## Background
We supply handling equipment to machine builders. They fit it into their own cells, which roughen shoe soles before gluing and load the machines alongside. They need a six-axis industrial robot arm on a floor stand, delivered with a roughing spindle. On arms with hoses and leads slung outside, the lines snag on fixtures and stop the cell.

## Goals
- Payload: 12 kg, with its centre of mass up to 50 mm in front of the tool face and 60 mm off its axis.
- Reach: 1440 mm from the vertical axis to the wrist centre. With the spindle pointing straight down, it must work on a 900 mm high bench at least 1.25 m out.
- Axis speeds, from base to tool: 220, 200, 220, 410, 410 and 610°/s.
- Repeatability: ±0.1 mm.
- Travel: at least 300° about the base, and the tool tips at least 120° either way.
- The tool's lines, a bundle of up to 40 mm, run inside forearm and wrist.
- The arm holds its pose when power fails. A runaway of any of the three large axes ends at a mechanical limit and leaves the main structure whole.

## Constraints
- 2,000 a year. It is a mid-priced product: cost matters, but not more than uptime.
- The arm without its stand weighs at most 150 kg. The stand is anchored to concrete within 500 × 500 mm.
- Supply is 200 V three-phase, 1.5 kW, through an existing control cabinet that holds the amplifiers.
- The arm's foot fits existing mountings: four M16 on a 260 mm square.
- Existing tools have a 62 mm centring bore, eight M4 screws on a 56 mm circle and a 4 mm pin. The spindle's body is 32 mm across.
- One 4 mm air hose comes up to the elbow with the wiring.
- Rubber dust must stay out of the drives.

The designer's answer:

**What 12 kg at full stretch asks**

I start with the links. The shoulder axis lies 155 mm forward of the swivel axis, the lower arm is 614 mm long, and the wrist centre lies 640 mm forward of the elbow and 200 mm above it. Stretched out, that is 155 + 614 + √(640² + 200²) = 1440 mm.

For the loads I budget 14 kg for the lower arm, 23 for the elbow with its drives, 11 for the forearm and 4 for the wrist. Mass times distance from the shoulder, payload included, comes to about 55 kg m, so the shoulder holds about 540 N m. The elbow holds about 190 N m. The payload's centre is at worst √(150² + 60²) = 162 mm from the bend axis: 19 N m, or about 20.5 with the wrist's own weight.

These loads size the motors. A 900 W servo through 60/18 × 40 = 133 to 1 gives the shoulder 610 N m rated. A 450 W servo through 120 to 1 gives the elbow 275. The swivel carries no weight, only inertia, and gets 450 W through 133 to 1: 305 N m rated, 920 peak. The wrist axes have 100 W each: 23 N m at roll, 22 at bend and 13.5 at twist, where the offset load needs 7.1.

The three large axes use bought cycloidal reducers with built-in main bearings, and that decides the lower arm. A fork round the elbow would need a second bearing and a wider casting at each end. In normal work a single-sided arm loads the shoulder bearing with little more than the swivel's 920 N m peak, against 2150 allowed, so one side is enough. The motor sits opposite the arm on the same axis. The arm's shank is cranked outward, its inner face more than 100 mm from the mid-plane, so that the elbow casing and the roll motor behind it swing past.

The shank is a hollow box, about 107 × 59 mm at its slimmest, with 9 mm walls. Even the shoulder's full 1750 N m peak gives about 1.75 × 10⁶ / 60 000 = 30 MPa there, half of the 60 MPa or so that cast A356 bears in fatigue. The core windows' edges can double it, so their life has to be worked out. In iron, with the same walls, this one piece would weigh about 2.7 times as much, and the shoulder would have to lift it.

The carriers of the shoulder and elbow reducers are each held by eight screws and friction. At the shoulder, 8 × 38 kN × 0.15 × 62 mm = 2800 N m, against 1750.

**Keeping the middle of the wrist open**

The tool's lines decide the wrist. Motors on the bend axis would be simplest, but each is 108 mm long, and one outside each prong would double the wrist's 221 mm width. Motors behind the elbow would need nested hollow shafts round the bore. I put both motors across the forearm, one above and one below the passage, 242 and 333 mm behind the bend axis. A toothed belt runs from each along the outside of its own prong of a fork.

Bend ends in a strain-wave set of 50 to 1, which is short enough for the left cheek. On the twist axis such a set would fill the flange's bore. Instead, two spur pairs lead to a bevel pinion and a 50-tooth ring gear round the bore. A crossed roller bearing holds the wrist to the left prong both ways, and the right side runs in a plain ball bearing that is pressed in last, so the fork isn't strained. The fork's root lies about 175 mm behind the bend axis, while the tool plate's corner swings at √(108² + 56²) = 122 mm.

Roll has a planetary gearhead beside the bore and a large spur gear round it. The gearhead's pinion sits 0.8 mm off centre in a sleeve, which is turned to set the backlash.

A guide tube with a 50 mm bore lines the forearm. The motors are only 1 mm from it, so it is phenolic laminate, which takes their heat.

**Wiring that twists**

The trunk rises through the hollow swivel reducer and is clamped beside the axis, low in the base, and again on the axis, 420 mm above the foot. Over some 350 mm of straight run it takes 170° each way, up to about 490° per metre. I use loose fine-stranded cores and torsion cable, but this is at the limit of what the stiffest core stands, so its life is to be tested. From the head the harness and the air hose loop past the shoulder, follow the lower arm under a sheet cover and loop again to the elbow. There a separate wrist harness plugs in and winds round the guide tube, so the forearm comes off without rewiring the arm.

**Making 2,000 a year**

Base, head, lower arm, elbow housing and forearm are sand-cast in A356 and heat-treated. Pressure-casting dies for such large cored pieces wouldn't pay at this volume, and welded boxes would need far more fitting. Sand asks for 2° of draft, 3 mm of machining stock and windows for the cores; the lower arm's windows lie under its cable cover. The small wrist body is cast in a permanent mould with sand cores. The three domed covers are moulded in ABS, shafts and rings are turned, and plates and brackets are laser-cut.

The spur pinions are case-hardened. The roll and twist wheels are hobbed last, from tempered 42CrMo4, so no quenching distorts them.

The stand is two plates on four 70 mm square tubes. With the arm stretched straight up, about 56 kg m², a full shoulder peak gives 31 rad/s² and a push of 55 kg m × 31 = 1.7 kN. The arm's weight ahead of the swivel axis adds 0.1 kN m. That puts 1750 N m + 1.7 kN × 0.85 m + 0.1 kN m = 3.3 kN m on the floor. The swivel bearing sees about 2.4 kN m of that, against 2450 N m allowed. That leaves no margin, so its life is to be tested.

**Stops**

A 20 mm pin under the head meets a padded steel bar in the base. The bar yields at 13.9 kN × 0.1365 m = 1.9 kN m, twice the motor's peak. A full-speed crash brings about ½ × 71 kg m² × (3.84 rad/s)² = 520 J, which bends the bar, and it is then replaced. I prefer that to a cracked casting. Shoulder and elbow end on rubber saddles over cast horns, so the horn takes the blow and not the screws.

**Assembly and service**

The base is built up with swivel reducer, head, shoulder and lower arm. The elbow and the forearm with its wrist and wrist harness are separate groups that bolt on. Then come roll drive, the arm's harness, grease and covers. The arm is bolted to its welded stand, and last each axis is zeroed with a 4 mm blade in its notches. Each belt is reached by taking off one cover. The encoder battery is changed with the controller on, so the turn counts aren't lost. It hangs some 20 mm from the motors' 200 V terminals, where a finger would touch bare ones. The power socket is therefore bought with terminals sunk in its insulating inserts, out of a finger's reach, and the battery is changed with the amplifiers locked off.

**Against the brief**

- Payload: met by calculation but for bend, whose 20.5 of 22 N m rests on an estimated wrist weight and drive loss, both to be measured before release. Next are roll with the wrist bent, 20.5 of 23, and shoulder, 540 of 610. Shoulder, elbow and bend peak at 1750, 830 and 56 N m, above their reducers' ratings of 784, 412 and 25, and rely on the higher allowance for acceleration; life is to be tested.
- Reach: met, 1440 mm. At the bench with the spindle down, 1.40 m. Without the stand it would be 1.23 m, just short.
- Speeds: met. Bend is the tightest, with its motor at 5980 of 6000 rpm.
- Repeatability: to be tested. Gear play at twist adds up to about 0.0022 rad, or 0.13 mm at 60 mm off the axis. With the wrist bent square, roll's spur pair gives 0.04 / 54.5 × 252 = 0.18 mm at the burr's tip, nearly all of the 0.2 mm that ±0.1 spans, and its gearhead's play comes on top. Before release roll needs a sprung split gear and a gearhead with a stated limit of play, and twist needs adjustable spur centres.
- Travel: met, 340° at the base and 135° either way at the tool.
- Inner passage: met, 50 mm through guide tube and flange. The spindle's body reaches into the flange, so with it fitted only its own lead runs there. The lines' bending life is to be tested.
- Power failure: met. The shoulder brake holds 8 × 133 = 1060 N m against 540, the elbow's 540 against 190, roll's 32 and bend's 33 against 20.5, and twist's 19 against 7.1. The bend and twist brakes sit behind belts, so a broken belt frees that axis. The manual and a sign on each cover beside the wrist therefore forbid hands under the tool unless it is propped, and both belts are renewed every 8000 hours or two years, whichever comes first. That is a first figure, and the belts' life is to be tested.
- Runaway: to be tested. The swivel's bar bends at about 21 kN, and most of 21 kN × 0.1365 m = 2.9 kN m then passes through the shoulder's main bearing, which is allowed 2150 N m in service. Such reducers usually stand twice that in a rare shock, 2 × 2150 = 4300 N m, which the maker must confirm for this one. In a runaway the motor pushes on too: 920 N m × 0.23 rad = 210 J on top of the 520. The bar has to be worked out for both, and changed if the pin would slip past it. The rubber stops are to be tested too.
- Mass: met on estimate, 130 kg.
- Floor area: met, 420 mm square. Each far anchor pulls 3.3 kN m / (3 × 0.33 m) = 3.3 kN, which the buyer's concrete must bear.
- Supply: 200 V met. The motors total 2.1 kW but never all work fully at once, so 1.5 kW is to be tested.
- Foot, tool and spindle fits, and air hose: met, with M16 on 260 mm, a 62 mm spigot, M4 on 56 mm, a 32 mm bore and a 4 mm hose. The buyer must say where the tool's pin sits.
- Dust: missed. Gears are behind lip seals and belts behind gasketed covers, but the slot where the wrist harness enters behind the roll axis stays open, and through it dust will get into the belt space. Before release the slot needs a soft brush from its outer rim to the guide tube, through which the harness can still sweep as the roll turns. How to hold it has to be worked out, since a clip bracket stands behind much of the rim and the tail seal lies 0.3 mm in front of the plate. So does how the bristles give way, since the harness fills 8.5 of the slot's 9 mm. The brush's wear on the harness is to be tested.
- Snagging: open. The harness loops at shoulder and elbow, and the tool's lead behind the elbow, still hang outside. They need guards, or a check of their sweep against the buyer's fixtures.
- Cost: not costed; to be priced before release.

The model doesn't have the brush in the harness slot, roll's split gear, twist's adjustable spur centres or guards for the outside loops.

design.py (build123d, millimetres) builds the pieces and their assembly, and ends with product, the parts list, where each made piece names the folder of its shop programs. Part 1 of 5:

FILE: design.py
"""Six-axis hollow-arm industrial robot, 12 kg payload, 1440 mm reach, on its pedestal, with a roughing spindle.

Each link has its own frame: X forward, Y to the robot's left, Z up, with the lower arm upright and the forearm level.
Round pieces are built about Z, at the heights that they have along their joint's axis.
"""
import math
from bisect import bisect
from collections import namedtuple
from functools import cache
from itertools import accumulate

from build123d import *


# ---------------------------------------------------------------- skeleton and pose
PEDESTAL_H = 400
SHOULDER_X, SHOULDER_Z, ARM_L, ELBOW_UP, FORE_L, FLANGE_X = 155, 450, 614, 200, 640, 100
POSE = dict(swivel=4, shoulder=-21, elbow=53, roll=0, bend=58, twist=0)
RANGE = dict(swivel=(-170, 170), shoulder=(-90, 155), elbow=(-150, 85), roll=(-180, 180), bend=(-135, 135), twist=(-360, 360))
PASSAGE = 50  # clear bore through guide tube and flange, for the tool's lines alone

# ---------------------------------------------------------------- shop standards
STOCK, DRAFT = 3, 2  # machining stock and draft of the castings; the small radii round their pads and cores are not drawn
PLAY, WIDE_PLAY, EDGE = 0.04, 0.12, 0.5  # off a spigot's diameter, small and large; lead-in chamfer
SLIP, TIGHT, SNUG, SHRUNK = 0.02, 0.01, 0.02, 0.03  # off a shaft that slides in; interference of a small bearing's ring; of a large one's; of a gear
BREAK = 0.3  # cut edges that a hand meets are broken by this much; round holes and the castings' flats it is not drawn
SLOT_END = 1  # room at each end of a slot in which a dowel only clocks a piece
NIP = 0.2  # gap under a cap or gear, so that its screws clamp the bearing's ring
MARK = 4  # zero marks: with a joint at zero, a gauge blade this thick drops into a notch on each side of it
PITCH = {3: 0.5, 4: 0.7, 5: 0.8, 6: 1, 8: 1.25, 10: 1.5, 12: 1.75, 16: 2}
CLEAR = {3: 3.4, 4: 4.5, 5: 5.5, 6: 6.6, 8: 9, 10: 11, 12: 13.5, 16: 18}
SINK = {3: 6.5, 4: 8, 5: 10, 6: 11, 8: 14, 10: 17.5, 12: 20, 16: 34}
CAP = {3: (5.5, 2.5), 4: (7, 3), 5: (8.5, 4), 6: (10, 5), 8: (13, 6), 10: (16, 8), 12: (18, 10), 16: (24, 14)}  # ISO 4762: head, key
PLANES = dict(X=Plane.YZ, Y=Plane.ZX, Z=Plane.XY)

Cut = namedtuple("Cut", "kind way at d depth more", defaults=[None])  # a machined feature; way: the side that the tool comes from
Gear = namedtuple("Gear", "module teeth start end thinned", defaults=[0.05])  # thinned: its share of the backlash
Servo = namedtuple("Servo", "frame spigot pcd screw flange body length shaft reach sockets")  # sockets: across the round, sealed ones, if it has them
Cycloid = namedtuple("Cycloid", "servo carrier front flange spigot seat length case_pcd case_screw head pcd screw pinion crank")
Nut = namedtuple("Nut", "d pitch outside start end")  # a ring nut that clamps a bearing's inner ring; it bears at its end
Stop = namedtuple("Stop", "angle inner outer horn spread offset")  # a cast horn between two radii; its buffer's faces lie offset from the angle, less and plus spread

# ---------------------------------------------------------------- pedestal and base
PLATE_T, PLATE_BACK, PLATE_FRONT, PLATE_W = 20, -205, 176, 350
LEG, LEG_WALL, LEG_AT, FLOOR_PLATE, FLOOR_T, ANCHORS = 70, 6, 90, 420, 25, 330  # an anchor at each corner and beside each leg
FOOT, FOOT_T, FOOT_HOLES, DOWEL_AT = 320, 20, 260, (100, 143)
DRUM_R, DRUM_H, DRUM_WALL, DECK_UNDER, DECK = 160, 134, 12, 70, 95
BOX_BACK, BOX_FRONT, BOX_W, BOX_H, NECK_H, BOX_WALL = -296, -198, 188, 160, 100, 8
PANEL_W, PANEL_H, PANEL_T, PANEL_Z = 168, 136, 5, 78  # connector plate
# Swivel stop: a pin under the head meets a padded steel bar in the base. The bar holds 1900 N m and springs back; a crash at full speed
# (520 J) bends it by 43 degrees at 21 kN, and it is then renewed
STOP_R, STOP_PIN, STOP_PIN_OUT, STOP_BAR, STOP_NOSE, STOP_ROOT, STOP_PAD = 136.5, (20, 60), 20, (80, 15, 35), -127, -170, (20, 26, 3)

# ---------------------------------------------------------------- motors
SERVO_900 = Servo(110, 95, 130, 8, 12, 120, 165, 19, 27, (26, 16))
SERVO_450 = Servo(90, 80, 100, 6, 10, 112, 146, 16, 27, (22, 16))
SERVO_100 = Servo(40, 30, 46, 4, 5, 86, 108, 8, 25, None)
SERVO_100_SEALED = SERVO_100._replace(sockets=(14, 10))
SHAFT_COLLAR, CHEEK_T = 7, 42  # motor face to the shoulder of its shaft, and to the reducer's carrier
MOTOR_SEAT = 6.6  # takes the motor's spigot and an O-ring that is squeezed by a fifth
SWIVEL_CYCLOID, SWIVEL_OD, SWIVEL_SPIGOT, SWIVEL_CARRIER, SWIVEL_FLANGE_T = 36.75, 250, 210, 200, 25
SWIVEL_UNDER, SWIVEL_FACE, SWIVEL_MOTOR_Z, SWIVEL_MOTOR_ANGLE = 68, 140, 182, 150
SWIVEL_PINION, CENTRE_GEAR, CENTRE_PILOT, TUBE_D = Gear(1.25, 26, 26, 40), Gear(1.25, 94, 143, 155), 64, 56
CYCLOID = 40  # turns of the cranks for one of the case
SHOULDER = Cycloid(SERVO_900, 156, 166, 189, 156, 49, 74, 174, 8, 79, 124, 10, Gear(1, 18, 44, 56), Gear(1, 60, 45, 55))
ELBOW = Cycloid(SERVO_450, 120, 130, 159, 126, 41, 63, 146, 6, 69, 99, 8, Gear(0.8, 18, 44, 56), Gear(0.8, 54, 45, 55))
# Each carrier is held by eight screws of class 12.9 on hardened washers: M10 at 73 N m (38 kN), M8 at 37 N m (24 kN). At a friction of 0.15 they
# hold 2800 and 1400 N m. The spigot centres the carrier, and its dowel clocks it in a radial slot
HARD_WASHERS, CARRIER_DOWEL_L, CARRIER_DOWEL_OUT = {8: (8.4, 15, 1.6), 10: (10.5, 18, 1.6)}, 30, 16
SHOULDER_MOTOR_Y, SHOULDER_SEAM, SHOULDER_R = 5, -57, 112
ELBOW_MOTOR_Y, ELBOW_SEAM, ELBOW_R, ELBOW_LEFT = -25, -83, 88, 36
GEARHEAD, GEARHEAD_L, GEARHEAD_PILOT, GEARHEAD_PCD, GEARHEAD_COLLAR, GEARHEAD_REACH, ROLL_MOTOR_ANGLE = 16, 44, 26, 52, 4, 24, 160
# Gearhead and pinion sit off centre in a sleeve. Turning it in its slots shifts them 0.14 either way, to set 0.04 of backlash at the tightest spot.
SLEEVE_D, SLEEVE_FLANGE, SLEEVE_T, SLEEVE_END, ECCENTRIC, SLEEVE_SWING = 32, 64, 3, 118, 0.8, 10
NEEDLE_BEARING_BORE = 8  # shaft diameter, inside the needles
NEEDLE_BEARING_OD = 12  # outside diameter, once pressed in
NEEDLE_BEARING_L = 8  # width
NEEDLE_BEARING_NEEDLE = 1.5  # needle diameter
NEEDLE_BEARING_N = 15  # needles
NEEDLE_BEARING_WALL = 0.5  # cup wall
# Each spur pair of roll and twist is a case-hardened pinion on a wheel of 42CrMo4 at 30 HRC, which is hobbed on its finished bore and never quenched.
# Fixed centres have 0.07 of backlash, room for 0.096 of radial error. The flanks bear 620 MPa at most at the rated torque, and are not ground
SET_MESH, FIXED_MESH = 0.02, 0.035  # off each gear of a pair that is set, or has fixed centres
ROLL_PINION, ROLL_GEAR = Gear(1, 21, 95, 109, SET_MESH), Gear(1, 109, 96, 108, SET_MESH)
STRAIN_WAVE, BEND_PULLEYS, BEND_BELT, TWIST_PULLEYS, TWIST_BELT = 50, (36, 63), 642, (24, 72), 819
BELT_PITCH, BELT_W, BELT_Y, PULLEY_W = 3, 6, 97, 10
TWIST_INPUT, IDLER_GEAR = Gear(1, 17, 65, 71.5, FIXED_MESH), Gear(1, 43, 65.5, 71.5, FIXED_MESH)
IDLER_PINION, OUTPUT_GEAR = Gear(1, 23, 59, 65.5, FIXED_MESH), Gear(1, 37, 59, 65, FIXED_MESH)
BEVEL_M, BEVEL_TEETH, BEVEL_FACE, BEVEL_SHIFT, BEVEL_STUB, BEVEL_SHIM = 2, (12, 50), 7, 0.25, 0.8, 0.5

# ---------------------------------------------------------------- head, lower arm, elbow
FLANGE_R, HEAD_UNDER, FLANGE_TOP, LIMITER_PCD = 192, 137, 160, 352
WELL_R, WELL_FLOOR, HEAD_WALL, HEAD_LEFT, RIM_Z = 142, 166, 14, 126, 232
LUG_X, LUG_Y, LUG_Z = (52, 112), -216, (188, 245)  # harness lug on the head
ARM_OUT, ARM_WALL, ARM_PAD, ARM_PAD_W, ARM_PAD_X = -176, 9, (172, 448), 80, 18
DUCT, DUCT_W, DUCT_H, DUCT_T, DUCT_BRIM = (208, 412), 44, 28, 1.5, 17  # cable cover on the lower arm
SHOULDER_STOP, ELBOW_STOP = Stop(184, 116, 156, 30, 27, -13), Stop(39, 93, 129, 24, 9, 14)
HORN_H, BUFFER_BRIDGE, BUFFER_HOLES, STOP_LUG, STOP_LUG_R, OVERRUN, LEDGE_Z = 27, 3, 20, 26, 152, 2, 276
BUFFER_DRAFT, BUFFER_END_DRAFT = 0.6, 3  # of a buffer's flanks; of its two ends, on which the halves of its mould shut
CASING_R, CASING_BACK, CASING_FRONT, CAP_FRONT, CASING_SHELF = 77, 78, 140, 155, (62, 70)
ROLL_BEARING, ROLL_SEAL, TAIL_SEAL, TAIL_SEAL_X, ROLL_ROOM_X, ROLL_NUT = (80, 120, 16), (90, 110, 8), (78, 88, 5), 81.5, 92, Nut(80, 1, 90, 89, 96)
# The wrist's harness winds round the guide tube, in the ring between it and the roll shaft's bore. A plate shuts that ring behind, and carries the tube's end
ROLL_BORE, HARNESS_R, HARNESS_ANGLE, HARNESS_NOTCH = 73, 32, 206, 9
HARNESS_SWING = (-18, 0, 18, 36)  # the plate's notch is a slot through these angles, so that the harness follows the roll and bends from its clip
TAIL_PLATE_R, TAIL_PLATE_T, TAIL_PLATE_X, TAIL_PCD = 46, 3, 81.2, 108
DOME_Y, DOME_PLATE_T, DOME_H = -100, 4, 62

# ---------------------------------------------------------------- forearm and wrist
BELL_R, BELL_X, BELL_SEAT, ROLL_FLANGE = 68, 157, 169, 122
FORK_R, FORK_SIDE, FORK_LEFT, FORK_RIGHT, CROTCH_X, FORE_WALL, RIM = 56, 93, 66, -81, 462, 7, 9
BELLY_PAD, BELLY_X = 10, (250, 310)  # the belly's wall is padded inward toward the bell, whose riser feeds it; where the pad tapers off
TROUGH, WRIST_MOTOR_Z, MOUNT_T, FORK_MILLED, GUIDE_D, GUIDE_BACK = 73, 48, 4, 550, 54, 77
BAY, PLUG_WAY, FORE_WINDOW = (-24, 26, 43), (52, 18), (350, 440, -16, 32)  # a wrist motor is plugged outside, and its plugs and leads pass a notch in front of its bay
GASKET_T, COVER_H, COVER_WALL, COVER_SEAT = 0.5, 17, 2.5, 7.5
CHEEK_R, CHEEK_GAP, RING_R, RING_NECK, RING_TOP, RING_SHOULDER, RING_FACE = 52, (-33, 29), 64, 47, 35, 57, 83
GEAR_ROOM, GEAR_ROOM_X, NECK_ROOM, PINION_WAY = 106, 68.5, 78, 28
GEAR_FLOOR, GEAR_FACE, GEAR_COVER_T, WRIST_LEFT = 58.5, 72, 8, 65
GEAR_BEARING, INPUT_BEARING, BEVEL_BEARING, FLANGE_BEARING = (10, 19, 5), (12, 21, 5), (17, 30, 7), (80, 96, 8)
END_PLAY = 0.2  # under the sliding outer rings of idler and bevel pinion, so that the gear cover never clamps their bearings
# The left bearing has crossed rollers and both rings clamped: it holds the wrist to the stiff prong both ways, and the flexspline in its mesh.
# The right pivot is part of the wrist and carries the twist's input shaft, so that its bearing lies outside the grease room
LEFT_BEARING, LEFT_NUT, RETAINER, RETAINER_PCD, RIGHT_BEARING, RIGHT_LAND = (60, 76, 8), Nut(60, 1, 68, 37, 42), (71, 91.5, 2.5), 84, (50, 65, 7), (54, 80.5)
BEND_SEAL, BEND_INPUT_SEAL, TWIST_INPUT_SEAL, INPUT_BEARING_Y = (75, 95, 8), (19, 27, 4), (12, 22, 7), 76
WAVE_WASHER, WAVE_WASHER_T = (17.3, 20.6, 1), 0.25  # at its working height; it is 1.9 high when free
FLANGE_SEAL, TUBE_SEAL, FLANGE_BEARING_X, TUBE_SEAL_X = (100, 110, 5), (64, 74, 6), 81, 38
CUP_Y, SPLINE_Y, SPLINE_D, SPLINE_W, SPLINE_PCD = 42, 63.5, 70, 7.5, 62  # strain wave set, size 20
BEND_INNER, BEND_OUTER, BEND_INNER_Y, BEND_OUTER_Y = (15, 28, 7), (17, 26, 5), 75.7, 84
TOOL_PILOT, TOOL_PCD, TOOL_PIN_ANGLE = 62, 56, 67.5
TOOL_PLATE_D, TOOL_PLATE_X, HOLDER_D, HOLDER_END, SPINDLE_D, SPINDLE_TOP, TOOL_TIP = 112, 108, (48, 56), 178, 32, -20, 252


# ================================================================ places and machined features
def axis_of(way):
    return PLANES[way[1]].z_dir * (1 if way[0] == "+" else -1)


def facing(way, at=(0, 0, 0), turn=0):
    """A place at a point, with its Z along way, turned about that Z."""
    return Plane(at, x_dir=PLANES[way[1]].x_dir, z_dir=axis_of(way)).location * Rot(0, 0, turn)


def circle(axis, centre, pcd, angles, first=0):
    """Points on a bolt circle; angles: a count, or a list."""
    angles = [360 * k / angles for k in range(angles)] if isinstance(angles, int) else angles
    return [tuple((facing("+" + axis, centre, first + a) * Pos(pcd / 2, 0)).position) for a in angles]


def spots(place, *points):
    return [tuple((place * Pos(*p)).position) for p in points]


def level(points, axis, value):
    return [tuple(value if a == axis else v for a, v in zip("XYZ", p)) for p in points]


def tapped(way, at, m, depth=None):
    return Cut("tap", way, at, m, depth or 2 * m, PITCH[m])


def grease_port(way, at, m=10, depth=9):
    return Cut("tap", way, at, m, depth, 1)  # for a taper plug, M10 x 1 (DIN 906) or M6 x 1


def drilled(way, at, d, depth):
    return Cut("drill", way, at, d, depth)


def reamed(way, at, d, depth, beyond=1):
    return Cut("ream", way, at, d, depth, beyond)


def sunk(way, at, d, height):
    """A counterbore or spot face; at: the middle of its floor."""
    return Cut("sink", way, at, d, height)


def screw_holes(way, at, m, grip, height):
    return [sunk(way, at, SINK[m], height), drilled(way, at, CLEAR[m], grip + 1)]


def pocket(way, at, d, height, island=0):
    """A round pocket or face; at: the middle of its floor."""
    return Cut("pocket", way, [at], d, height, island)


def seat(way, at, d, height):
    """A fine bore with a lead-in; at: the middle of its floor."""
    return Cut("seat", way, [at], d, height)


def faced(way, value, rounds, height):
    """A flat of any outline, at that value of the way's axis."""
    return Cut("face", way, level([(0, 0, 0)], way[1], value), 0, height, rounds)


def dowel_slot(way, at, centre, width, depth):
    """A slot with fitting flanks; it points at the spigot or dowel that centres the piece."""
    along, k = (Vector(at) - Vector(centre)).normalized() * SLOT_END, "XYZ".index(way[1])
    ends = [tuple(Vector(at) + along * side) for side in (-1, 1)]
    return faced(way, at[k] - depth * sum(axis_of(way)), [(*p[:k], *p[k + 1:], width / 2) for p in ends], depth)._replace(kind="slot")


def zero_mark(way, value, start, end, height):
    return faced(way, value, [(*start, MARK / 2), (*end, MARK / 2)], height)


def hole_depth(cut):
    """How deep the drill's full diameter goes."""
    return cut.depth + {"tap": 2 * (cut.more or 0), "ream": cut.more, "drill": 0}[cut.kind]


def drill_size(cut):
    return round(20 * (cut.d - {"tap": cut.more, "ream": 0.2, "drill": 0}[cut.kind])) / 20


def cutters(cuts):
    """The solids that the features take away."""
    for cut in cuts:
        r, h = cut.d / 2, cut.depth
        if cut.kind in ("face", "slot"):
            start = sum(cut.at[0])
            yield [slab(cut.more, cut.way[1], start, start + h * sum(axis_of(cut.way)), draft=0)]
            continue
        if cut.kind in ("tap", "ream", "drill"):
            core, deep = drill_size(cut) / 2, hole_depth(cut)
            profile = [*dict.fromkeys([(0, 0.2), (r, 0.2), (r, -h), (core, -h), (core, -deep), (0, -deep - core * math.tan(math.radians(20)))])]
        elif cut.kind == "seat":
            profile = [(0, 0), (r, 0), (r, h - EDGE), (r + EDGE, h), (0, h)]
        else:
            profile = [((cut.more or 0) / 2, 0), (r, 0), (r, h), ((cut.more or 0) / 2, h)]
        tool = spun(profile)
        yield [facing(cut.way, p) * tool for p in cut.at]


def machine(cuts):
    """Takes the features from the piece that is being built."""
    for tools in cutters(cuts):
        add(tools, mode=Mode.SUBTRACT, clean=False)


def threads(cuts):
    return [{"male": False, "d": c.d, "pitch": c.more, "from": p, "to": Vector(p) - axis_of(c.way) * c.depth} for c in cuts if c.kind == "tap" for p in c.at]


# ================================================================ outlines and bodies
def tangents(rounds, grow=0):
    """For circles (a, b, radius; negative for a hollow), counter-clockwise: start, middle and end of the arc that a taut line leaves on each."""
    rounds = [(a, b, r + grow) for a, b, r in rounds]
    normals = [math.atan2(q[1] - p[1], q[0] - p[0]) - math.acos((p[2] - q[2]) / math.dist(p[:2], q[:2])) for p, q in zip(rounds, rounds[1:] + rounds[:1])]
    arcs = []
    for k, (a, b, r) in enumerate(rounds):
        swept = (normals[k] - normals[k - 1]) % math.tau - (math.tau if r < 0 else 0)
        arcs.append([(a + r * math.cos(t), b + r * math.sin(t)) for t in (normals[k - 1] + f * swept for f in (0, 0.5, 1))])
    return arcs


def outline(rounds, axis="Z", at=0, grow=0):
    """That line as a wire across the axis. a and b are the other two of x, y and z, in this order."""
    k = "XYZ".index(axis)
    arcs = [[(*p[:k], at, *p[k:]) for p in arc] for arc in tangents(rounds, grow)]
    return Wire([e for arc, after in zip(arcs, arcs[1:] + arcs[:1]) for e in (Edge.make_three_point_arc(*arc), Edge.make_line(arc[2], after[0]))])


def oblong(a0, a1, b0, b1, r):
    return [(a1 - r, b0 + r, r), (a1 - r, b1 - r, r), (a0 + r, b1 - r, r), (a0 + r, b0 + r, r)]


def slab(rounds, axis, start, end, draft=DRAFT, edge=0, grow=0):
    """An outline drawn along the axis with draft; edge rounds its far rim."""
    solid = Solid.make_loft([outline(rounds, axis, start, grow), outline(rounds, axis, end, grow - abs(end - start) * math.tan(math.radians(draft)))], ruled=True)
    return solid.fillet(edge, solid.faces().sort_by(getattr(Axis, axis))[-1 if end > start else 0].edges()) if edge else solid


def parted(rounds, axis, low, high, **shape):
    """Two slabs back to back on the parting at 0."""
    return slab(rounds, axis, 0, low, **shape) + slab(rounds, axis, 0, high, **shape)


def wedged(shape, axis, low, high, pull, draft=DRAFT):
    """The shape between two values of the axis; both ends lean in from the parting, across the pull."""
    ends = [(low, high) if a == axis else (-1000, 1000) for a in "XYZ" if a != pull]
    return shape & parted(oblong(*ends[0], *ends[1], 12), pull, -230, 230, draft=draft)


def leaned(shape, axis, parting):
    """The half above the parting, tipped about the axis for draft, and its mirror image."""
    half = shape.rotate(axis, 1.2).split(parting)
    return half + half.mirror(parting)


def half_section(profile):
    """A sketch of points (radius, height, and a corner radius if it has one)."""
    with BuildSketch(Plane.XZ) as half:
        with BuildLine():
            Polyline(*[p[:2] for p in profile], close=True)
        make_face()
        for r, h, corner in (p for p in profile if len(p) == 3):
            fillet(half.vertices().sort_by_distance((r, h, 0))[0], corner)
    return half.sketch


def spun(profile, way="+Z", at=(0, 0, 0)):
    return facing(way, at) * Solid.revolve(half_section(profile).face(), 360, Axis.Z)


def broken(profile, size=0.3):
    """A turned profile, counter-clockwise, with its square outer corners chamfered."""
    out = []
    for a, b, c in zip(profile[-1:] + profile[:-1], profile, profile[1:] + profile[:1]):
        u, v = Vector(b) - Vector(a), Vector(c) - Vector(b)
        if b[0] > 0 and u.normalized().cross(v.normalized()).Z > 0.99 and min(u.length, v.length) > 2.5 * size:
            out += [tuple(Vector(b) - u.normalized() * size)[:2], tuple(Vector(b) + v.normalized() * size)[:2]]
        else:
            out.append(b)
    return out


def stepped(outside, inside=None, edge=0.3):
    """A turned profile from two lists of height, diameter, height, diameter ... height."""
    side = lambda s: [(s[k] / 2, s[k + j]) for k in range(1, len(s), 2) for j in (-1, 1)]
    return broken(side(outside) + side(inside or (outside[0], 0, outside[-1]))[::-1], edge) if edge else side(outside) + side(inside or (outside[0], 0, outside[-1]))[::-1]


def blended(first, second, radius):
    """Two bodies joined, with a fillet where they meet."""
    whole = first + second
    on = lambda edge, shape: shape.shell().distance_to(edge @ 0.4) < 2e-3
    return whole.fillet(radius, [e for e in whole.edges() if on(e, first) and on(e, second)])


def section(x, y0, y1, z0, z1, n):
    """The outline across X at x, parted at z = 0. n: 2 an ellipse, 3 full, 6 nearly square."""
    y, half, edges = (y0 + y1) / 2, (y1 - y0) / 2, []
    for high in (z1, z0):
        lean = min(math.tan(math.radians(DRAFT)) * min(n - 2, 1) * abs(high), 0.6 * half)
        turns = [k * math.pi / 400 for k in range(401)]
        rise = [abs(math.sin(t)) ** (2 / n) if 0 < k < 400 else 0 for k, t in enumerate(turns)]
        fine = [Vector(x, y + (half - lean * r) * math.copysign(abs(math.cos(t)) ** (2 / n), math.cos(t)), high * r) for t, r in zip(turns, rise)]
        run = [0, *accumulate((b - a).length for a, b in zip(fine, fine[1:]))]
        marks = [(bisect(run, s := run[-1] * k / 12) - 1, s) for k in range(1, 12)]
        points = [fine[0], *(fine[i] + (fine[i + 1] - fine[i]) * ((s - run[i]) / (run[i + 1] - run[i])) for i, s in marks), fine[-1]]
        ways = [Vector(0, -lean, way * high).normalized() * (run[-1] / 12) for way in (1, -1)]
        edges.append(Edge.make_spline(points, ways, parameters=list(range(13)), scale=False))
    return Wire(edges)


def even(rows, count):
    """Rows at even steps, on curves that pass through the given ones and never overshoot them."""
    steps = [math.hypot(b[0] - a[0], max(abs(v - u) for u, v in zip(a[1:5], b[1:5]))) for a, b in zip(rows, rows[1:])]
    rates = [[(v - u) / h for u, v in zip(a, b)] for a, b, h in zip(rows, rows[1:], steps)]
    slopes = [rates[0], *([2 * p * q / (p + q) if p * q > 0 else 0 for p, q in zip(a, b)] for a, b in zip(rates, rates[1:])), rates[-1]]
    out = []
    for i in range(count):
        s, k = i * sum(steps) / (count - 1), 0
        while k < len(steps) - 1 and s > steps[k]:
            s, k = s - steps[k], k + 1
        t, h = s / steps[k], steps[k]
        out.append([(1 + 2 * t) * (1 - t) ** 2 * a + t * (1 - t) ** 2 * h * p + t * t * (3 - 2 * t) * b + t * t * (t - 1) * h * q for a, b, p, q in zip(rows[k], rows[k + 1], slopes[k], slopes[k + 1])])
    return out


def body(rows, at, count=24):
    """A smooth solid through rows (x, y0, y1, z0, z1, n); at: where its X, Y and Z lie."""
    return Solid.make_loft([at * section(*r) for r in even(rows, count)])


def lining(rows, count, wall, start, end):
    """Between two values of x, the rows of the room that leaves a body an even wall."""
    rows = even(rows, count)
    return [(r[0], *(r[i] + wall * math.hypot(1, (b[i] - a[i]) / (b[0] - a[0])) * (1 if i % 2 else -1) for i in range(1, 5)), r[5])
            for a, r, b in zip(rows, rows[1:], rows[2:]) if start < r[0] < end]


def centres(a, b):
    return a.module * (a.teeth + b.teeth) / 2


def tip_d(gear):
    return gear.module * (gear.teeth + 2)


def pulley_r(teeth):
    return teeth * BELT_PITCH / math.tau


def belt_centres(length, pulleys):
    r1, r2 = map(pulley_r, pulleys)
    free = length - math.pi * (r1 + r2)
    return (free + math.sqrt(free ** 2 - 8 * (r2 - r1) ** 2)) / 4


# ================================================================ hole patterns and places that pieces share
BRACKET_W, BRACKET_T, BRACKET_FOOT, BRACKET_H, BRACKET_CLIP = 26, 3, 40, 54, 44  # clip bracket
BRACKET_HOLES = [(32, -7, 0), (32, 7, 0)]

FOOT_BOLTS = [(x * FOOT_HOLES / 2, y * FOOT_HOLES / 2, FOOT_T - 2) for x, y in ((1, 1), (-1, 1), (-1, -1), (1, -1))]
FOOT_DOWELS = [(*DOWEL_AT, 0), (DOWEL_AT[0], -DOWEL_AT[1], 0)]
SWIVEL_CASE_BOLTS = circle("Z", (0, 0, DECK), 233, 12, 15)
SWIVEL_BOLTS = circle("Z", (0, 0, SWIVEL_FACE), 160, [g + a for g in (60, 180, 300) for a in (-20, 0, 20)], SWIVEL_MOTOR_ANGLE)
CENTRE_BOLTS = circle("Z", (0, 0, CENTRE_GEAR.start), 78, 6)
TUBE_BOLTS = circle("Z", (0, 0, SWIVEL_UNDER), 72, 3)
SWIVEL_MOTOR_AT, = circle("Z", (0, 0, SWIVEL_MOTOR_Z), 2 * centres(SWIVEL_PINION, CENTRE_GEAR), [SWIVEL_MOTOR_ANGLE])
PANEL_BOLTS = [(BOX_BACK, y, PANEL_Z + z) for y in (-76, 76) for z in (-58, 0, 58)]
BASE_CLIP, STOP_FLOOR, SWIVEL_MARK_Y = (-122, 15, 40), DRUM_H - STOP_BAR[2], 32
STOP_BOLT = (STOP_NOSE - STOP_BAR[0] + 7, 0, STOP_FLOOR)

SHOULDER_MOTOR_AT, ELBOW_MOTOR_AT = (SHOULDER_X, SHOULDER_MOTOR_Y, SHOULDER_Z), (0, ELBOW_MOTOR_Y, 0)
CARRIER_ANGLES = [side + a for side in (90, 270) for a in (-28.5, -9.5, 9.5, 28.5)]
SHOULDER_BUFFER, ELBOW_BUFFER = facing("-Y", (SHOULDER_X, SHOULDER_SEAM + 1, SHOULDER_Z), -SHOULDER_STOP.angle), facing("-Y", (0, ELBOW_SEAM + 1, 0), -ELBOW_STOP.angle)
TOWER_PAD_X, TOWER_PAD_Z = 30, 420  # the trunk is clamped here, on the swivel's axis, and twists in the 350 mm below
HEAD_BRACKET, HEAD_CLIP, TOWER_BRACKET = facing("+Z", (86, -175, LUG_Z[1]), 90), (-30, -147, RIM_Z), facing("-X", (TOWER_PAD_X, -11, TOWER_PAD_Z), 180)
CREST, LOCK_BOSS = SHOULDER_Z + SHOULDER_R + 4, (SHOULDER_X + 10, 20, SHOULDER_Z + 94)  # the boss over the shoulder motor takes a shipping bracket
SWIVEL_INLET = (0, -80, SWIVEL_MOTOR_Z - 6)  # in the open well; the grease goes down a bore in the carrier, and rises through the reducer
HEAD_PLUGS = [(SHOULDER_X - 15, -26, CREST), (15, 45, SWIVEL_INLET[2]), SWIVEL_INLET]  # outlets of shoulder and swivel, and that inlet
EYE_BOLTS = [(SHOULDER_X + 13, -20, CREST), *circle("Z", (0, 0, RIM_Z), 280, [122, 238])]  # three DIN 580 M10, on the crest and the well's rim, lift the head or the whole arm, and come off for work
ARM_PLUGS = [(0, -125, -40), (0, -143, ARM_L + 30)]
ARM_CLIPS = [(ARM_PAD_X + 13, ARM_OUT, ARM_PAD[0] + 18), (ARM_PAD_X + 13, ARM_OUT, ARM_PAD[1] - 18)]
ARM_EARTH = (ARM_PAD_X - 14, ARM_OUT, 296)
DUCT_BOLTS = [(ARM_PAD_X + x * (DUCT_W / 2 + DUCT_BRIM - 6), ARM_OUT, z) for x in (-1, 1) for z in (DUCT[0] + 20, DUCT[1] - 20)]

GEARHEAD_X = CASING_BACK - SLEEVE_T
GEARHEAD_AT, = circle("X", (GEARHEAD_X, 0, ELBOW_UP), 2 * centres(ROLL_PINION, ROLL_GEAR), [ROLL_MOTOR_ANGLE])
SLEEVE_AT = facing("+X", (0, *GEARHEAD_AT[1:]), ROLL_MOTOR_ANGLE) * Pos(0, -ECCENTRIC)
ROLL_CAP_ANGLES, ROLL_CAP_PCD, ROLL_CAP_GRIP = [ROLL_MOTOR_ANGLE + 45 * k for k in range(1, 8)], 136, 36.5
ROLL_FLANGE_PCD = 104
TAIL_OUTLINE = [(0, TAIL_PCD / 2, 7), (0, 0, TAIL_PLATE_R), (0, -TAIL_PCD / 2, 7), (0, 0, TAIL_PLATE_R)]
TAIL_BOLTS = circle("X", (TAIL_PLATE_X, 0, ELBOW_UP), TAIL_PCD, 2, 90)
DOME = [(106, 164, 36), (98, 222, 42), (56, 222, 42), (52, 168, 36)]
DOME_BOLTS = [(137.5, DOME_Y, 164), (56, DOME_Y, 259.5), (30, DOME_Y, 145.5)]
DOME_PLATE_BOLTS = [(92, DOME_Y, 200), (116, DOME_Y, 200), (104, DOME_Y, 180)]
DOME_BRACKET = facing("-Y", (100, DOME_Y - DOME_PLATE_T, 168), 90)
ROLL_BRACKETS = [facing("-X", (CASING_BACK, 0, ELBOW_UP), -HARNESS_ANGLE - 21.5) * Pos(36, 0), facing("-X", (CASING_BACK, GUIDE_D / 2, ELBOW_UP - 4))]
ELBOW_CLIP = (-ELBOW_R + 2, 24, 0)
ELBOW_PLUGS = [(-ELBOW_R + 4, -46, 0), *circle("X", (CASING_BACK, 0, ELBOW_UP), TAIL_PCD, [48, 312])]  # elbow outlet; roll outlet and inlet

BEND_MOTOR_X, TWIST_MOTOR_X = (FORE_L - math.sqrt(belt_centres(*belt) ** 2 - WRIST_MOTOR_Z ** 2) for belt in ((BEND_BELT, BEND_PULLEYS), (TWIST_BELT, TWIST_PULLEYS)))
BEND_MOTOR, TWIST_MOTOR = facing("+Y", (BEND_MOTOR_X, TROUGH, WRIST_MOTOR_Z), 90), facing("-Y", (TWIST_MOTOR_X, -TROUGH, -WRIST_MOTOR_Z), -90)
MOUNT_SLOTS = [(36, -15.5, 0), (36, 15.5, 0)]
LEFT_PAD = [(FORE_L, 0, FORK_R), (436, 59, 23), (385, 60, 22), (400, 2, 37)]
RIGHT_PAD = [(FORE_L, 0, FORK_R), (436, 59, 23), (385, 52, 30), (301, 0, 30), (293, -60, 22), (344, -59, 23)]
LEFT_BOLTS, RIGHT_BOLTS = ([(x + (r - RIM / 2) * math.cos(math.radians(a)), y, z + (r - RIM / 2) * math.sin(math.radians(a))) for k, a in corners for x, z, r in [pad[k]]]
                           + [((p[0] + q[0]) / 2, y, (p[1] + q[1]) / 2) for arcs in [tangents(pad, -RIM / 2)] for p, q in ((arcs[0][2], arcs[1][0]), (arcs[-1][2], arcs[0][0]))]
                           for pad, y, corners in ((LEFT_PAD, FORK_SIDE, [(0, -85), (0, 0), (0, 75), (1, 85), (2, 135), (3, 180), (3, 262)]),
                                                   (RIGHT_PAD, -FORK_SIDE, [(0, -80), (0, 0), (0, 75), (1, 85), (2, 115), (3, 150), (4, 225), (5, 272)])))
GUIDE_SEAT, GUIDE_BOLTS = GUIDE_D + 0.3, circle("X", (CROTCH_X - 1, 0, 0), 68, 2, 90)
FORE_CLIP_X = 410
FORE_BRACKET, FORE_EARTH = facing("+Y", (FORE_CLIP_X, -TROUGH - BRACKET_T, 20)), (378, -TROUGH, -34)
LEFT_PIVOT, LEFT_PIVOT_PCD, RIGHT_PIVOT, RIGHT_PIVOT_PCD, RIGHT_SEAT = 75, 84, 30, 39, RIGHT_LAND[1] + RIGHT_BEARING[2]
RETAINER_Y = CUP_Y + LEFT_BEARING[2]

IDLER_X = centres(TWIST_INPUT, IDLER_GEAR)
BEVEL_X = IDLER_X + centres(IDLER_PINION, OUTPUT_GEAR)
GEAR_CASE = [(0, 0, CHEEK_R), (62, -14, 21), (62, 14, 21)]
GEAR_COVER_BOLTS = [(x, -GEAR_FACE, side * z) for x, z in ((-36, 22), (14, 40), (64, 27)) for side in (-1, 1)]
GEAR_COVER_DOWELS = [(-14, -GEAR_FACE, 40), (42, -GEAR_FACE, -33)]
RING_PCD, CUP_PCD, HOLDER_PCD = 118, 24, 69


def motor_bolts(axis, at, servo, turn=0):
    return circle(axis, at, servo.pcd, 4, 45 + turn)


def carrier_dowel(unit, place=Location()):
    return spots(place, *circle("Z", (0, 0, 0), unit.pcd - 5, [45]))


def carrier_side(unit, at, seam, hub_r):
    """What the casting that carries a joint's motor and the reducer's carrier is given."""
    on = lambda y: (at[0], y, at[2])
    face, servo, (_, washer, thick) = at[1] - CHEEK_T, unit.servo, HARD_WASHERS[unit.screw]
    deep = unit.screw + 1 + thick
    bolts = circle("Y", on(at[1] - deep), unit.pcd, CARRIER_ANGLES)
    return [pocket("+Y", at, servo.pcd + 26, 5), seat("+Y", on(at[1] - MOTOR_SEAT), servo.spigot, MOTOR_SEAT), pocket("+Y", on(face - 4), 60, CHEEK_T),
            sunk("+Y", bolts, washer + 0.5, deep), drilled("+Y", bolts, CLEAR[unit.screw], CHEEK_T - deep + STOCK + 2),
            tapped("+Y", motor_bolts("Y", at, servo), servo.screw), dowel_slot("-Y", *carrier_dowel(unit, facing("-Y", on(face))), on(face), unit.screw + 2 + PLAY, CARRIER_DOWEL_OUT + 0.5),
            pocket("-Y", on(seam + 1), 2 * hub_r + 4, 5), pocket("-Y", on(face - 4), unit.front + 6, face - 4 - seam), seat("-Y", on(face), unit.carrier, 4)]


def buffer_bolts(stop, z):
    return [((stop.inner + stop.outer + side * BUFFER_HOLES) / 2, 0, z) for side in (-1, 1)]


def horn(stop, place):
    return place * slab(oblong(stop.inner - 1, stop.outer + 1, -stop.horn / 2 - STOCK - 1, stop.horn / 2 + STOCK + 1, 4), "Z", -5, HORN_H + STOCK)


def horn_cuts(stop, place):
    """The face that the lower arm's lugs sweep, with the horn's flanks and top."""
    seen = lambda rounds: [(*spots(place, (a, b, 0))[0][::2], r) for a, b, r in rounds]
    y, half, reach = round(place.position.Y, 6), stop.horn / 2, stop.outer + 12
    return [*[faced("-Y", y, seen(oblong(-20, reach, *across, 11)), HORN_H + STOCK + 1) for across in ((half, reach - 12), (12 - reach, -half))],
            faced("-Y", y - HORN_H, seen(oblong(stop.inner - 8, stop.outer + 8, -half - 8, half + 8, 11)), STOCK + 1), tapped("-Y", spots(place, *buffer_bolts(stop, HORN_H)), 6, 14)]


def case_side(unit, at, seam, clear_d):
    """What the lower arm is given for a reducer's case."""
    on = lambda y: (0, y, at[2])
    face = at[1] - CHEEK_T
    return [pocket("+Y", on(seam - 1), clear_d, 9), pocket("+Y", on(face - unit.seat), unit.flange + 3, unit.seat + seam - face),
            seat("+Y", on(face - unit.length - 2), unit.spigot, unit.length + 2 - unit.seat),
            *screw_holes("-Y", circle("Y", on(face - unit.head), unit.case_pcd, 16, 11.25), unit.case_screw, unit.head - unit.seat, 40)]


# ================================================================ base
BASE_CUTS = [faced("-Z", 0, oblong(BOX_BACK - 12, FOOT / 2 + 6, -FOOT / 2 - 6, FOOT / 2 + 6, 30), 5), reamed("-Z", FOOT_DOWELS, 12, FOOT_T + 1),
             sunk("-Z", [BASE_CLIP], 34, 6), tapped("-Z", [BASE_CLIP], 5),
             pocket("+Z", (0, 0, DECK), SWIVEL_OD + 8, 6), seat("+Z", (0, 0, DECK_UNDER - 8), SWIVEL_SPIGOT, DECK - DECK_UNDER + 8), tapped("+Z", SWIVEL_CASE_BOLTS, 10, 22),
             pocket("+Z", (0, 0, HEAD_UNDER - STOP_PIN_OUT - 3), 2 * STOP_R + STOP_PIN[0] + 3, STOP_PIN_OUT + 3, island=SWIVEL_OD),
             faced("+Z", STOP_FLOOR, oblong(STOP_ROOT, STOP_NOSE + 8, -42, 42, 8.5), STOP_BAR[2] + 1),
             faced("+Z", STOP_FLOOR, oblong(STOP_NOSE - STOP_BAR[0] - 6.5, STOP_ROOT + 10, -STOP_BAR[1] / 2 - 0.1, STOP_BAR[1] / 2 + 0.1, 6.3), STOP_BAR[2] + 1), tapped("+Z", [STOP_BOLT], 6),
             zero_mark("+Z", DRUM_H - 3, (-FLANGE_R + 4, SWIVEL_MARK_Y), (-FLANGE_R - 6, SWIVEL_MARK_Y), 4),
             drilled("-Z", level(FOOT_BOLTS, "Z", 0), CLEAR[16], FOOT_T + 1), sunk("+Z", FOOT_BOLTS, SINK[16], 8),
             faced("-X", BOX_BACK, oblong(-BOX_W / 2 - 10, BOX_W / 2 + 10, -10, BOX_H + 10, 26), 10), tapped("-X", PANEL_BOLTS, 4)]


@cache
def base_skin():
    half, w = FOOT / 2 + 3, BOX_W / 2
    foot = slab(oblong(-half, half, -half, half, 30), "Z", -STOCK, FOOT_T, edge=4)
    drum = spun([(0, 5), (DRUM_R, 5), (DRUM_R - 4, DRUM_H, 3), (DRUM_R - 4 - DRUM_WALL, DRUM_H, 3), (DRUM_R - 6 - DRUM_WALL, DECK + STOCK, 6), (0, DECK + STOCK)])
    box = slab(oblong(BOX_BACK - 5.8, BOX_FRONT - 14, -w - 3, w + 3, 12), "Z", -STOCK, BOX_H, 1.3, edge=6)
    neck = slab(oblong(BOX_FRONT - 40, -100, -w + 8, w - 8, 14), "Z", -STOCK, NECK_H, edge=6)
    stop = slab(oblong(BOX_FRONT - 34, STOP_NOSE, -58, 58, 8), "Z", DECK - 5, DRUM_H - 0.5, edge=3) - Solid.make_cylinder(DRUM_R - 10, DRUM_H)
    return blended(foot, drum, 2) + (neck + box) + stop


@cache
def base_room():
    """The hollow under the deck, the way to the connector box, and that box's window."""
    w = BOX_W / 2 - BOX_WALL
    under = spun([(0, -30), (DRUM_R - DRUM_WALL - 1, -30), (DRUM_R - DRUM_WALL, -STOCK), (DRUM_R - DRUM_WALL - 3, DECK_UNDER, 6), (SWIVEL_SPIGOT / 2 - STOCK, DECK_UNDER), (SWIVEL_SPIGOT / 2 - STOCK - 2, DECK + 25), (0, DECK + 25)])
    way = slab(oblong(BOX_BACK + 20, -90, -w + 10, w - 10, 10), "Z", BOX_WALL, NECK_H - 20, edge=5) - spun([(0, DECK_UNDER), (DRUM_R - 8, DECK_UNDER), (DRUM_R - 8, NECK_H), (0, NECK_H)])
    box = slab(oblong(BOX_BACK + 12, BOX_FRONT - 14 - BOX_WALL, -w - 2, w + 2, 12), "Z", BOX_WALL, BOX_H - BOX_WALL, edge=5)
    window = slab(oblong(-68, 68, PANEL_Z - 58, PANEL_Z + 60, 5), "X", BOX_BACK + 20, BOX_BACK - 20, draft=0)
    boss = Pos(BASE_CLIP) * slab(oblong(-10, 10, -15, 10, 6), "Z", DECK_UNDER + 5 - BASE_CLIP[2], -STOCK)
    return under + way + box + window - boss


def make_base():
    with BuildPart() as base:
        add(base_skin())
        add(base_room(), mode=Mode.SUBTRACT)
        machine(BASE_CUTS)
    return base.part


# ================================================================ turning head
HEAD_CUTS = [pocket("-Z", (0, 0, HEAD_UNDER), 2 * FLANGE_R + 6, 10), seat("-Z", (0, 0, SWIVEL_FACE), SWIVEL_CARRIER, SWIVEL_FACE - HEAD_UNDER),
             pocket("-Z", (0, 0, CENTRE_GEAR.end + 7), tip_d(CENTRE_GEAR) + 6, 24), seat("-Z", (0, 0, SWIVEL_MOTOR_Z + 4), TUBE_D, SWIVEL_MOTOR_Z - CENTRE_GEAR.end - 3),
             pocket("-Z", (*SWIVEL_MOTOR_AT[:2], SWIVEL_MOTOR_Z), tip_d(SWIVEL_PINION) + 3, CHEEK_T), tapped("-Z", SWIVEL_BOLTS, 10, 21),
             tapped("-Z", circle("Z", (0, 0, HEAD_UNDER), LIMITER_PCD, 12), 10, 28), seat("-Z", (STOP_R, 0, HEAD_UNDER - STOP_PIN_OUT + STOP_PIN[1]), STOP_PIN[0] - SHRUNK, STOP_PIN[1] - STOP_PIN_OUT),
             zero_mark("-Z", HEAD_UNDER + 8, (-FLANGE_R + 6, SWIVEL_MARK_Y), (-FLANGE_R - 2, SWIVEL_MARK_Y), 9),
             *carrier_side(SHOULDER, SHOULDER_MOTOR_AT, SHOULDER_SEAM, SHOULDER_R), sunk("+Y", [LOCK_BOSS], 27, STOCK + 1), tapped("+Y", [LOCK_BOSS], 8),
             *horn_cuts(SHOULDER_STOP, SHOULDER_BUFFER), zero_mark("-Y", SHOULDER_SEAM + 13, (SHOULDER_X + SHOULDER_R - 6, SHOULDER_Z), (SHOULDER_X + SHOULDER_R + 3, SHOULDER_Z), 13),
             pocket("+Z", SWIVEL_MOTOR_AT, 126, 5), seat("+Z", (*SWIVEL_MOTOR_AT[:2], SWIVEL_MOTOR_Z - MOTOR_SEAT), SERVO_450.spigot, MOTOR_SEAT),
             tapped("+Z", motor_bolts("Z", SWIVEL_MOTOR_AT, SERVO_450, SWIVEL_MOTOR_ANGLE), 6),
             faced("+Z", LUG_Z[1], oblong(LUG_X[0] - 8, LUG_X[1] + 8, LUG_Y - 8, -128, 12), 10), tapped("+Z", spots(HEAD_BRACKET, *BRACKET_HOLES), 4),
             sunk("+Z", [HEAD_CLIP], 56, 8), tapped("+Z", [HEAD_CLIP], 5),
             sunk("+Z", HEAD_PLUGS, 18, 6), grease_port("+Z", HEAD_PLUGS), drilled("+Z", HEAD_PLUGS[:1], 9, 90), drilled("+Z", HEAD_PLUGS[1:2], 9, 18), drilled("-Z", level([SWIVEL_INLET], "Z", SWIVEL_FACE), 8.5, 27),
             sunk("+Z", EYE_BOLTS[:1], 27, 9), sunk("+Z", EYE_BOLTS[1:], 46, 9), tapped("+Z", EYE_BOLTS, 10),
             faced("-X", TOWER_PAD_X, oblong(-62, 12, TOWER_PAD_Z - 24, TOWER_PAD_Z + 24, 12), 5), tapped("-X", spots(TOWER_BRACKET, *BRACKET_HOLES), 4)]


def tower_outline(front, lean):
    """The head seen from the side: the shoulder's barrel on a foot whose front stands at x = front."""
    return [(front - 20, 166, 20), (front + 130, 205, -130), (SHOULDER_X, SHOULDER_Z, SHOULDER_R - lean), (52 + lean, 166, 20)]


def scoop(inset, start, end):
    """The left half of the tower; its front sweeps back toward the side."""
    ys = [start + (end - start) * k / 3 for k in range(4)]
    return Solid.make_loft([outline(tower_outline(164 - 0.04 * y - 42 * (y / HEAD_LEFT) ** 2, 0.04 * y + 10 * (y / HEAD_LEFT) ** 2), "Y", y, -inset) for y in ys])


@cache
def head_skin():
    disc = spun([(0, HEAD_UNDER - 16), (FLANGE_R, HEAD_UNDER - 16), (FLANGE_R, FLANGE_TOP + 2, 7), (160, FLANGE_TOP + 2, 9), (156, RIM_Z + 6, 5), (0, RIM_Z + 6)])
    sole = Plane.XY.offset(HEAD_UNDER - 5.8).rotated((2.4, 0, 0))
    disc = leaned(disc.split(sole), Axis((0, 0, FLANGE_TOP), (-1, 0, 0)), Plane.ZX)
    cheek = slab(tower_outline(164, 0), "Y", 0, SHOULDER_SEAM + 1 - STOCK, edge=7)
    left = scoop(0, 0, HEAD_LEFT)
    left = left.fillet(9, left.faces().sort_by(Axis.Y)[-1].edges())
    lug = slab(oblong(LUG_X[0] - 3, LUG_X[1] + 3, LUG_Z[0] - 3, LUG_Z[1] + 7, 10), "Y", -100, LUG_Y, edge=4)
    ledge = slab([(126, 156, 12), (218, 186, -80), (178, LEDGE_Z - 7, 7), (110, LEDGE_Z - 12, 12), (110, 156, 12)], "Y", -30, -92, edge=4)
    crest = parted(oblong(SHOULDER_X - 31, SHOULDER_X + 31, SHOULDER_Z + 80, SHOULDER_Z + SHOULDER_R + 8, 7), "Y", -42, 4, edge=3)
    pad = parted(oblong(TOWER_PAD_X - STOCK - 1, 80, TOWER_PAD_Z - 18, TOWER_PAD_Z + 18, 7), "Y", -54, 4, edge=3)
    return blended(disc, cheek + left, 8) + ledge + horn(SHOULDER_STOP, SHOULDER_BUFFER) + lug + crest + pad

@cache
def head_room():
    """The well of the swivel motor, the open pocket round the shoulder motor, the window and the cored bore."""
    well = spun([(0, WELL_FLOOR), (WELL_R, WELL_FLOOR, 8), (WELL_R + 2, RIM_Z + 30), (0, RIM_Z + 30)]) - slab(oblong(30, 220, SHOULDER_SEAM - 4, HEAD_LEFT + 2, 6), "Z", 150, 300, draft=0)
    hollow = scoop(HEAD_WALL, SHOULDER_SEAM + 20, HEAD_LEFT - HEAD_WALL) + slab(oblong(-10, 70, WELL_FLOOR + 1, 470, 10), "Y", SHOULDER_MOTOR_Y + 6, HEAD_LEFT - HEAD_WALL - 1, draft=0)
    hollow = hollow.split(Plane.XY.offset(WELL_FLOOR + 2)) - spun([(0, -70), (SHOULDER_R - 8, -70), (SHOULDER_R - 10, SHOULDER_MOTOR_Y + STOCK, 4), (0, SHOULDER_MOTOR_Y + STOCK)], "+Y", (SHOULDER_X, 0, SHOULDER_Z))
    with BuildSketch(Plane.YZ) as swoop:
        with BuildLine():
            edge = Spline((9, 580), (14, 520), (36, 445), (70, 376), (94, 322), (106, 280), (110, 250))
            Polyline(edge @ 1, (150, 246), (150, 580), edge @ 0)
        make_face()
    window = slab(oblong(-12, 40, 208, 230, 4), "X", 120, 190, draft=0)
    bore = spun([(0, -80), (SHOULDER.carrier / 2 - STOCK, -80), (SHOULDER.carrier / 2 - STOCK - 1, SHOULDER_MOTOR_Y - CHEEK_T - STOCK), (26, SHOULDER_MOTOR_Y - CHEEK_T - STOCK), (27, 30), (0, 30)], "+Y", (SHOULDER_X, 0, SHOULDER_Z))
    gear_case = spun([(0, 150), (94, 150), (92, SWIVEL_MOTOR_Z - 4, 6), (0, SWIVEL_MOTOR_Z - 4)]) + spun([(0, 150), (62, 150), (60, SWIVEL_MOTOR_Z + STOCK), (0, SWIVEL_MOTOR_Z + STOCK)], at=(*SWIVEL_MOTOR_AT[:2], 0))
    pin_boss = spun([(0, 150), (27, 150), (24, 194, 6), (0, 194)], at=(STOP_R, 0, 0))
    eye_bosses = [spun([(0, 150), (16, 150), (14, RIM_Z + 40), (0, RIM_Z + 40)], at=(x, y, 0)) for x, y, z in EYE_BOLTS[1:]]
    lock_boss = spun([(0, -40), (14, -40), (12.5, STOCK, 2), (0, STOCK)], "+Y", LOCK_BOSS)
    nape = Pos(SHOULDER_MOTOR_AT) * Rot(0, -35, 0) * Pos(0, 3, 84) * Rot(50, 0, 0) * slab(oblong(-130, 130, 0, 60, 4), "Z", -40, 70, draft=0)
    return well + hollow + nape + Solid.extrude(swoop.sketch.face(), (290, 0, 0)) + window + bore - gear_case - pin_boss - eye_bosses - lock_boss


def make_turning_head():
    with BuildPart() as head:
        add(head_skin())
        add(head_room(), mode=Mode.SUBTRACT)
        machine(HEAD_CUTS)
    return head.part


# ================================================================ lower arm
ARM_PLANE = Plane((0, 0, 0), x_dir=(0, 0, 1), z_dir=(-1, 0, 0))
ARM_ROWS = [(-30, -119, -96, -84, 84, 5), (25, -129, -96, -100, 97, 5), (80, -148, -97, -98, 80, 5), (140, -167, -104, -91, 52, 5), (220, -175, -114, -87, 35, 5),  # height, outer y, inner y, front, back, fullness
            (400, -175, -116, -75, 32, 5), (470, -170, -114, -69, 41, 5), (535, -159, -108, -69, 60, 5), (590, -149, -106, -76, 76, 5), (635, -138, -106, -68, 68, 5)]
ARM_HOLLOW, ARM_WINDOWS = [(118, -142, -124, -66, 34, 2.5), (508, -146, -130, -46, 24, 2.5)], (245, 375)  # the two ends of the core; its windows
ARM_CUTS = [*case_side(SHOULDER, (0, SHOULDER_MOTOR_Y, 0), SHOULDER_SEAM, 320), *case_side(ELBOW, (0, ELBOW_MOTOR_Y, ARM_L), ELBOW_SEAM, 280),
            faced("-Y", ARM_OUT, oblong(ARM_PAD_X - ARM_PAD_W / 2 - 8, ARM_PAD_X + ARM_PAD_W / 2 + 8, ARM_PAD[0] - 8, ARM_PAD[1] + 8, 12), 6), tapped("-Y", DUCT_BOLTS, 4), tapped("-Y", ARM_CLIPS, 5),
            tapped("-Y", [ARM_EARTH], 4), zero_mark("+Y", SHOULDER_SEAM - 13, (SHOULDER_R - 6, 0), (SHOULDER_R + 3, 0), 13), zero_mark("+Y", ELBOW_SEAM - 11, (0, ARM_L - ELBOW_R + 2), (0, ARM_L - ELBOW_R - 14), 11),
            sunk("-Y", ARM_PLUGS, 18, 12), grease_port("-Y", ARM_PLUGS), drilled("-Y", ARM_PLUGS, 9, 16)]


def sector(stop, travel, r0, r1):
    """The outline of a collar about Y whose flanks meet a buffer just past the ends of the travel."""
    first, last, inset = stop.angle + stop.spread + travel[1] + OVERRUN, stop.angle - stop.spread + travel[0] - OVERRUN + 360, stop.offset + 4
    at = lambda a, r, side: (r * math.sin(a) + side * inset * math.cos(a), r * math.cos(a) - side * inset * math.sin(a), 4)
    return [at(math.radians(a), r, side) for a, r, side in ((last, r0, -1), (last, r1, -1), (first, r1, 1), (first, r0, 1))]


@cache
def arm_skin():
    hub = lambda r, seam, out, z: leaned(spun([(0, out - 2), (r, out - 2, 12), (r, seam - 1 + STOCK), (0, seam - 1 + STOCK)], "+Y", (0, 0, z)), Axis((0, seam, 0), (0, 0, 1)), Plane.YZ)
    shank = body(ARM_ROWS, ARM_PLANE)
    pad = parted(oblong(ARM_OUT - STOCK - 1, ARM_OUT + 22, *ARM_PAD, 6), "X", ARM_PAD_X - ARM_PAD_W / 2, ARM_PAD_X + ARM_PAD_W / 2, edge=3)
    lug = parted(oblong(-118, SHOULDER_SEAM - 4, 90, STOP_LUG_R, 7), "X", -STOP_LUG / 2, STOP_LUG / 2, edge=3)
    flank = Rot(0, SHOULDER_STOP.angle + SHOULDER_STOP.spread - RANGE["shoulder"][0] + OVERRUN, 0) * facing("+X", (-STOP_LUG / 2, 0, 0))
    tail = slab(oblong(-114, SHOULDER_SEAM - 3, 30, 94, 7), "X", -40, -134, edge=5).split(Plane(flank))
    collar = Pos(0, 0, ARM_L) * slab(sector(ELBOW_STOP, RANGE["elbow"], 70, ELBOW_STOP.outer - 3), "Y", -126, ELBOW_SEAM - 4, draft=0, edge=3)
    return blended(blended(shank, hub(SHOULDER_R - 1, SHOULDER_SEAM, -125, 0), 10), hub(ELBOW_R - 2, ELBOW_SEAM, -143, ARM_L), 10) + pad + lug + tail + collar


@cache
def arm_rooms():
    """The shank's hollow with its two core windows under the cable cover, and the cored bores of the hubs."""
    hollow = body([ARM_HOLLOW[0], *lining(ARM_ROWS, 24, ARM_WALL, ARM_HOLLOW[0][0] + 20, ARM_HOLLOW[1][0] - 20), ARM_HOLLOW[1]], ARM_PLANE)
    windows = [slab([(26, z, 12), (2, z + 20, 5), (2, z - 20, 5)], "Y", ARM_OUT + 25, ARM_OUT - 35, draft=0) for z in ARM_WINDOWS]
    bores = [spun([(0, face - u.length + 1), (u.spigot / 2 - STOCK - 1, face - u.length + 1), (u.spigot / 2 - STOCK, face - u.seat + STOCK), (u.flange / 2 - STOCK, face - u.seat + STOCK), (u.flange / 2 - 1, seam + 45), (0, seam + 48)], "+Y", (0, 0, z))
             for u, face, seam, z in ((SHOULDER, SHOULDER_MOTOR_Y - CHEEK_T, SHOULDER_SEAM, 0), (ELBOW, ELBOW_MOTOR_Y - CHEEK_T, ELBOW_SEAM, ARM_L))]
    return [hollow + windows, *bores]


def make_lower_arm():
    with BuildPart() as arm:
        add(arm_skin())
        add(arm_rooms(), mode=Mode.SUBTRACT)
        machine(ARM_CUTS)
    return arm.part


# ================================================================ elbow housing
def on_roll(x):
    return (x, 0, ELBOW_UP)
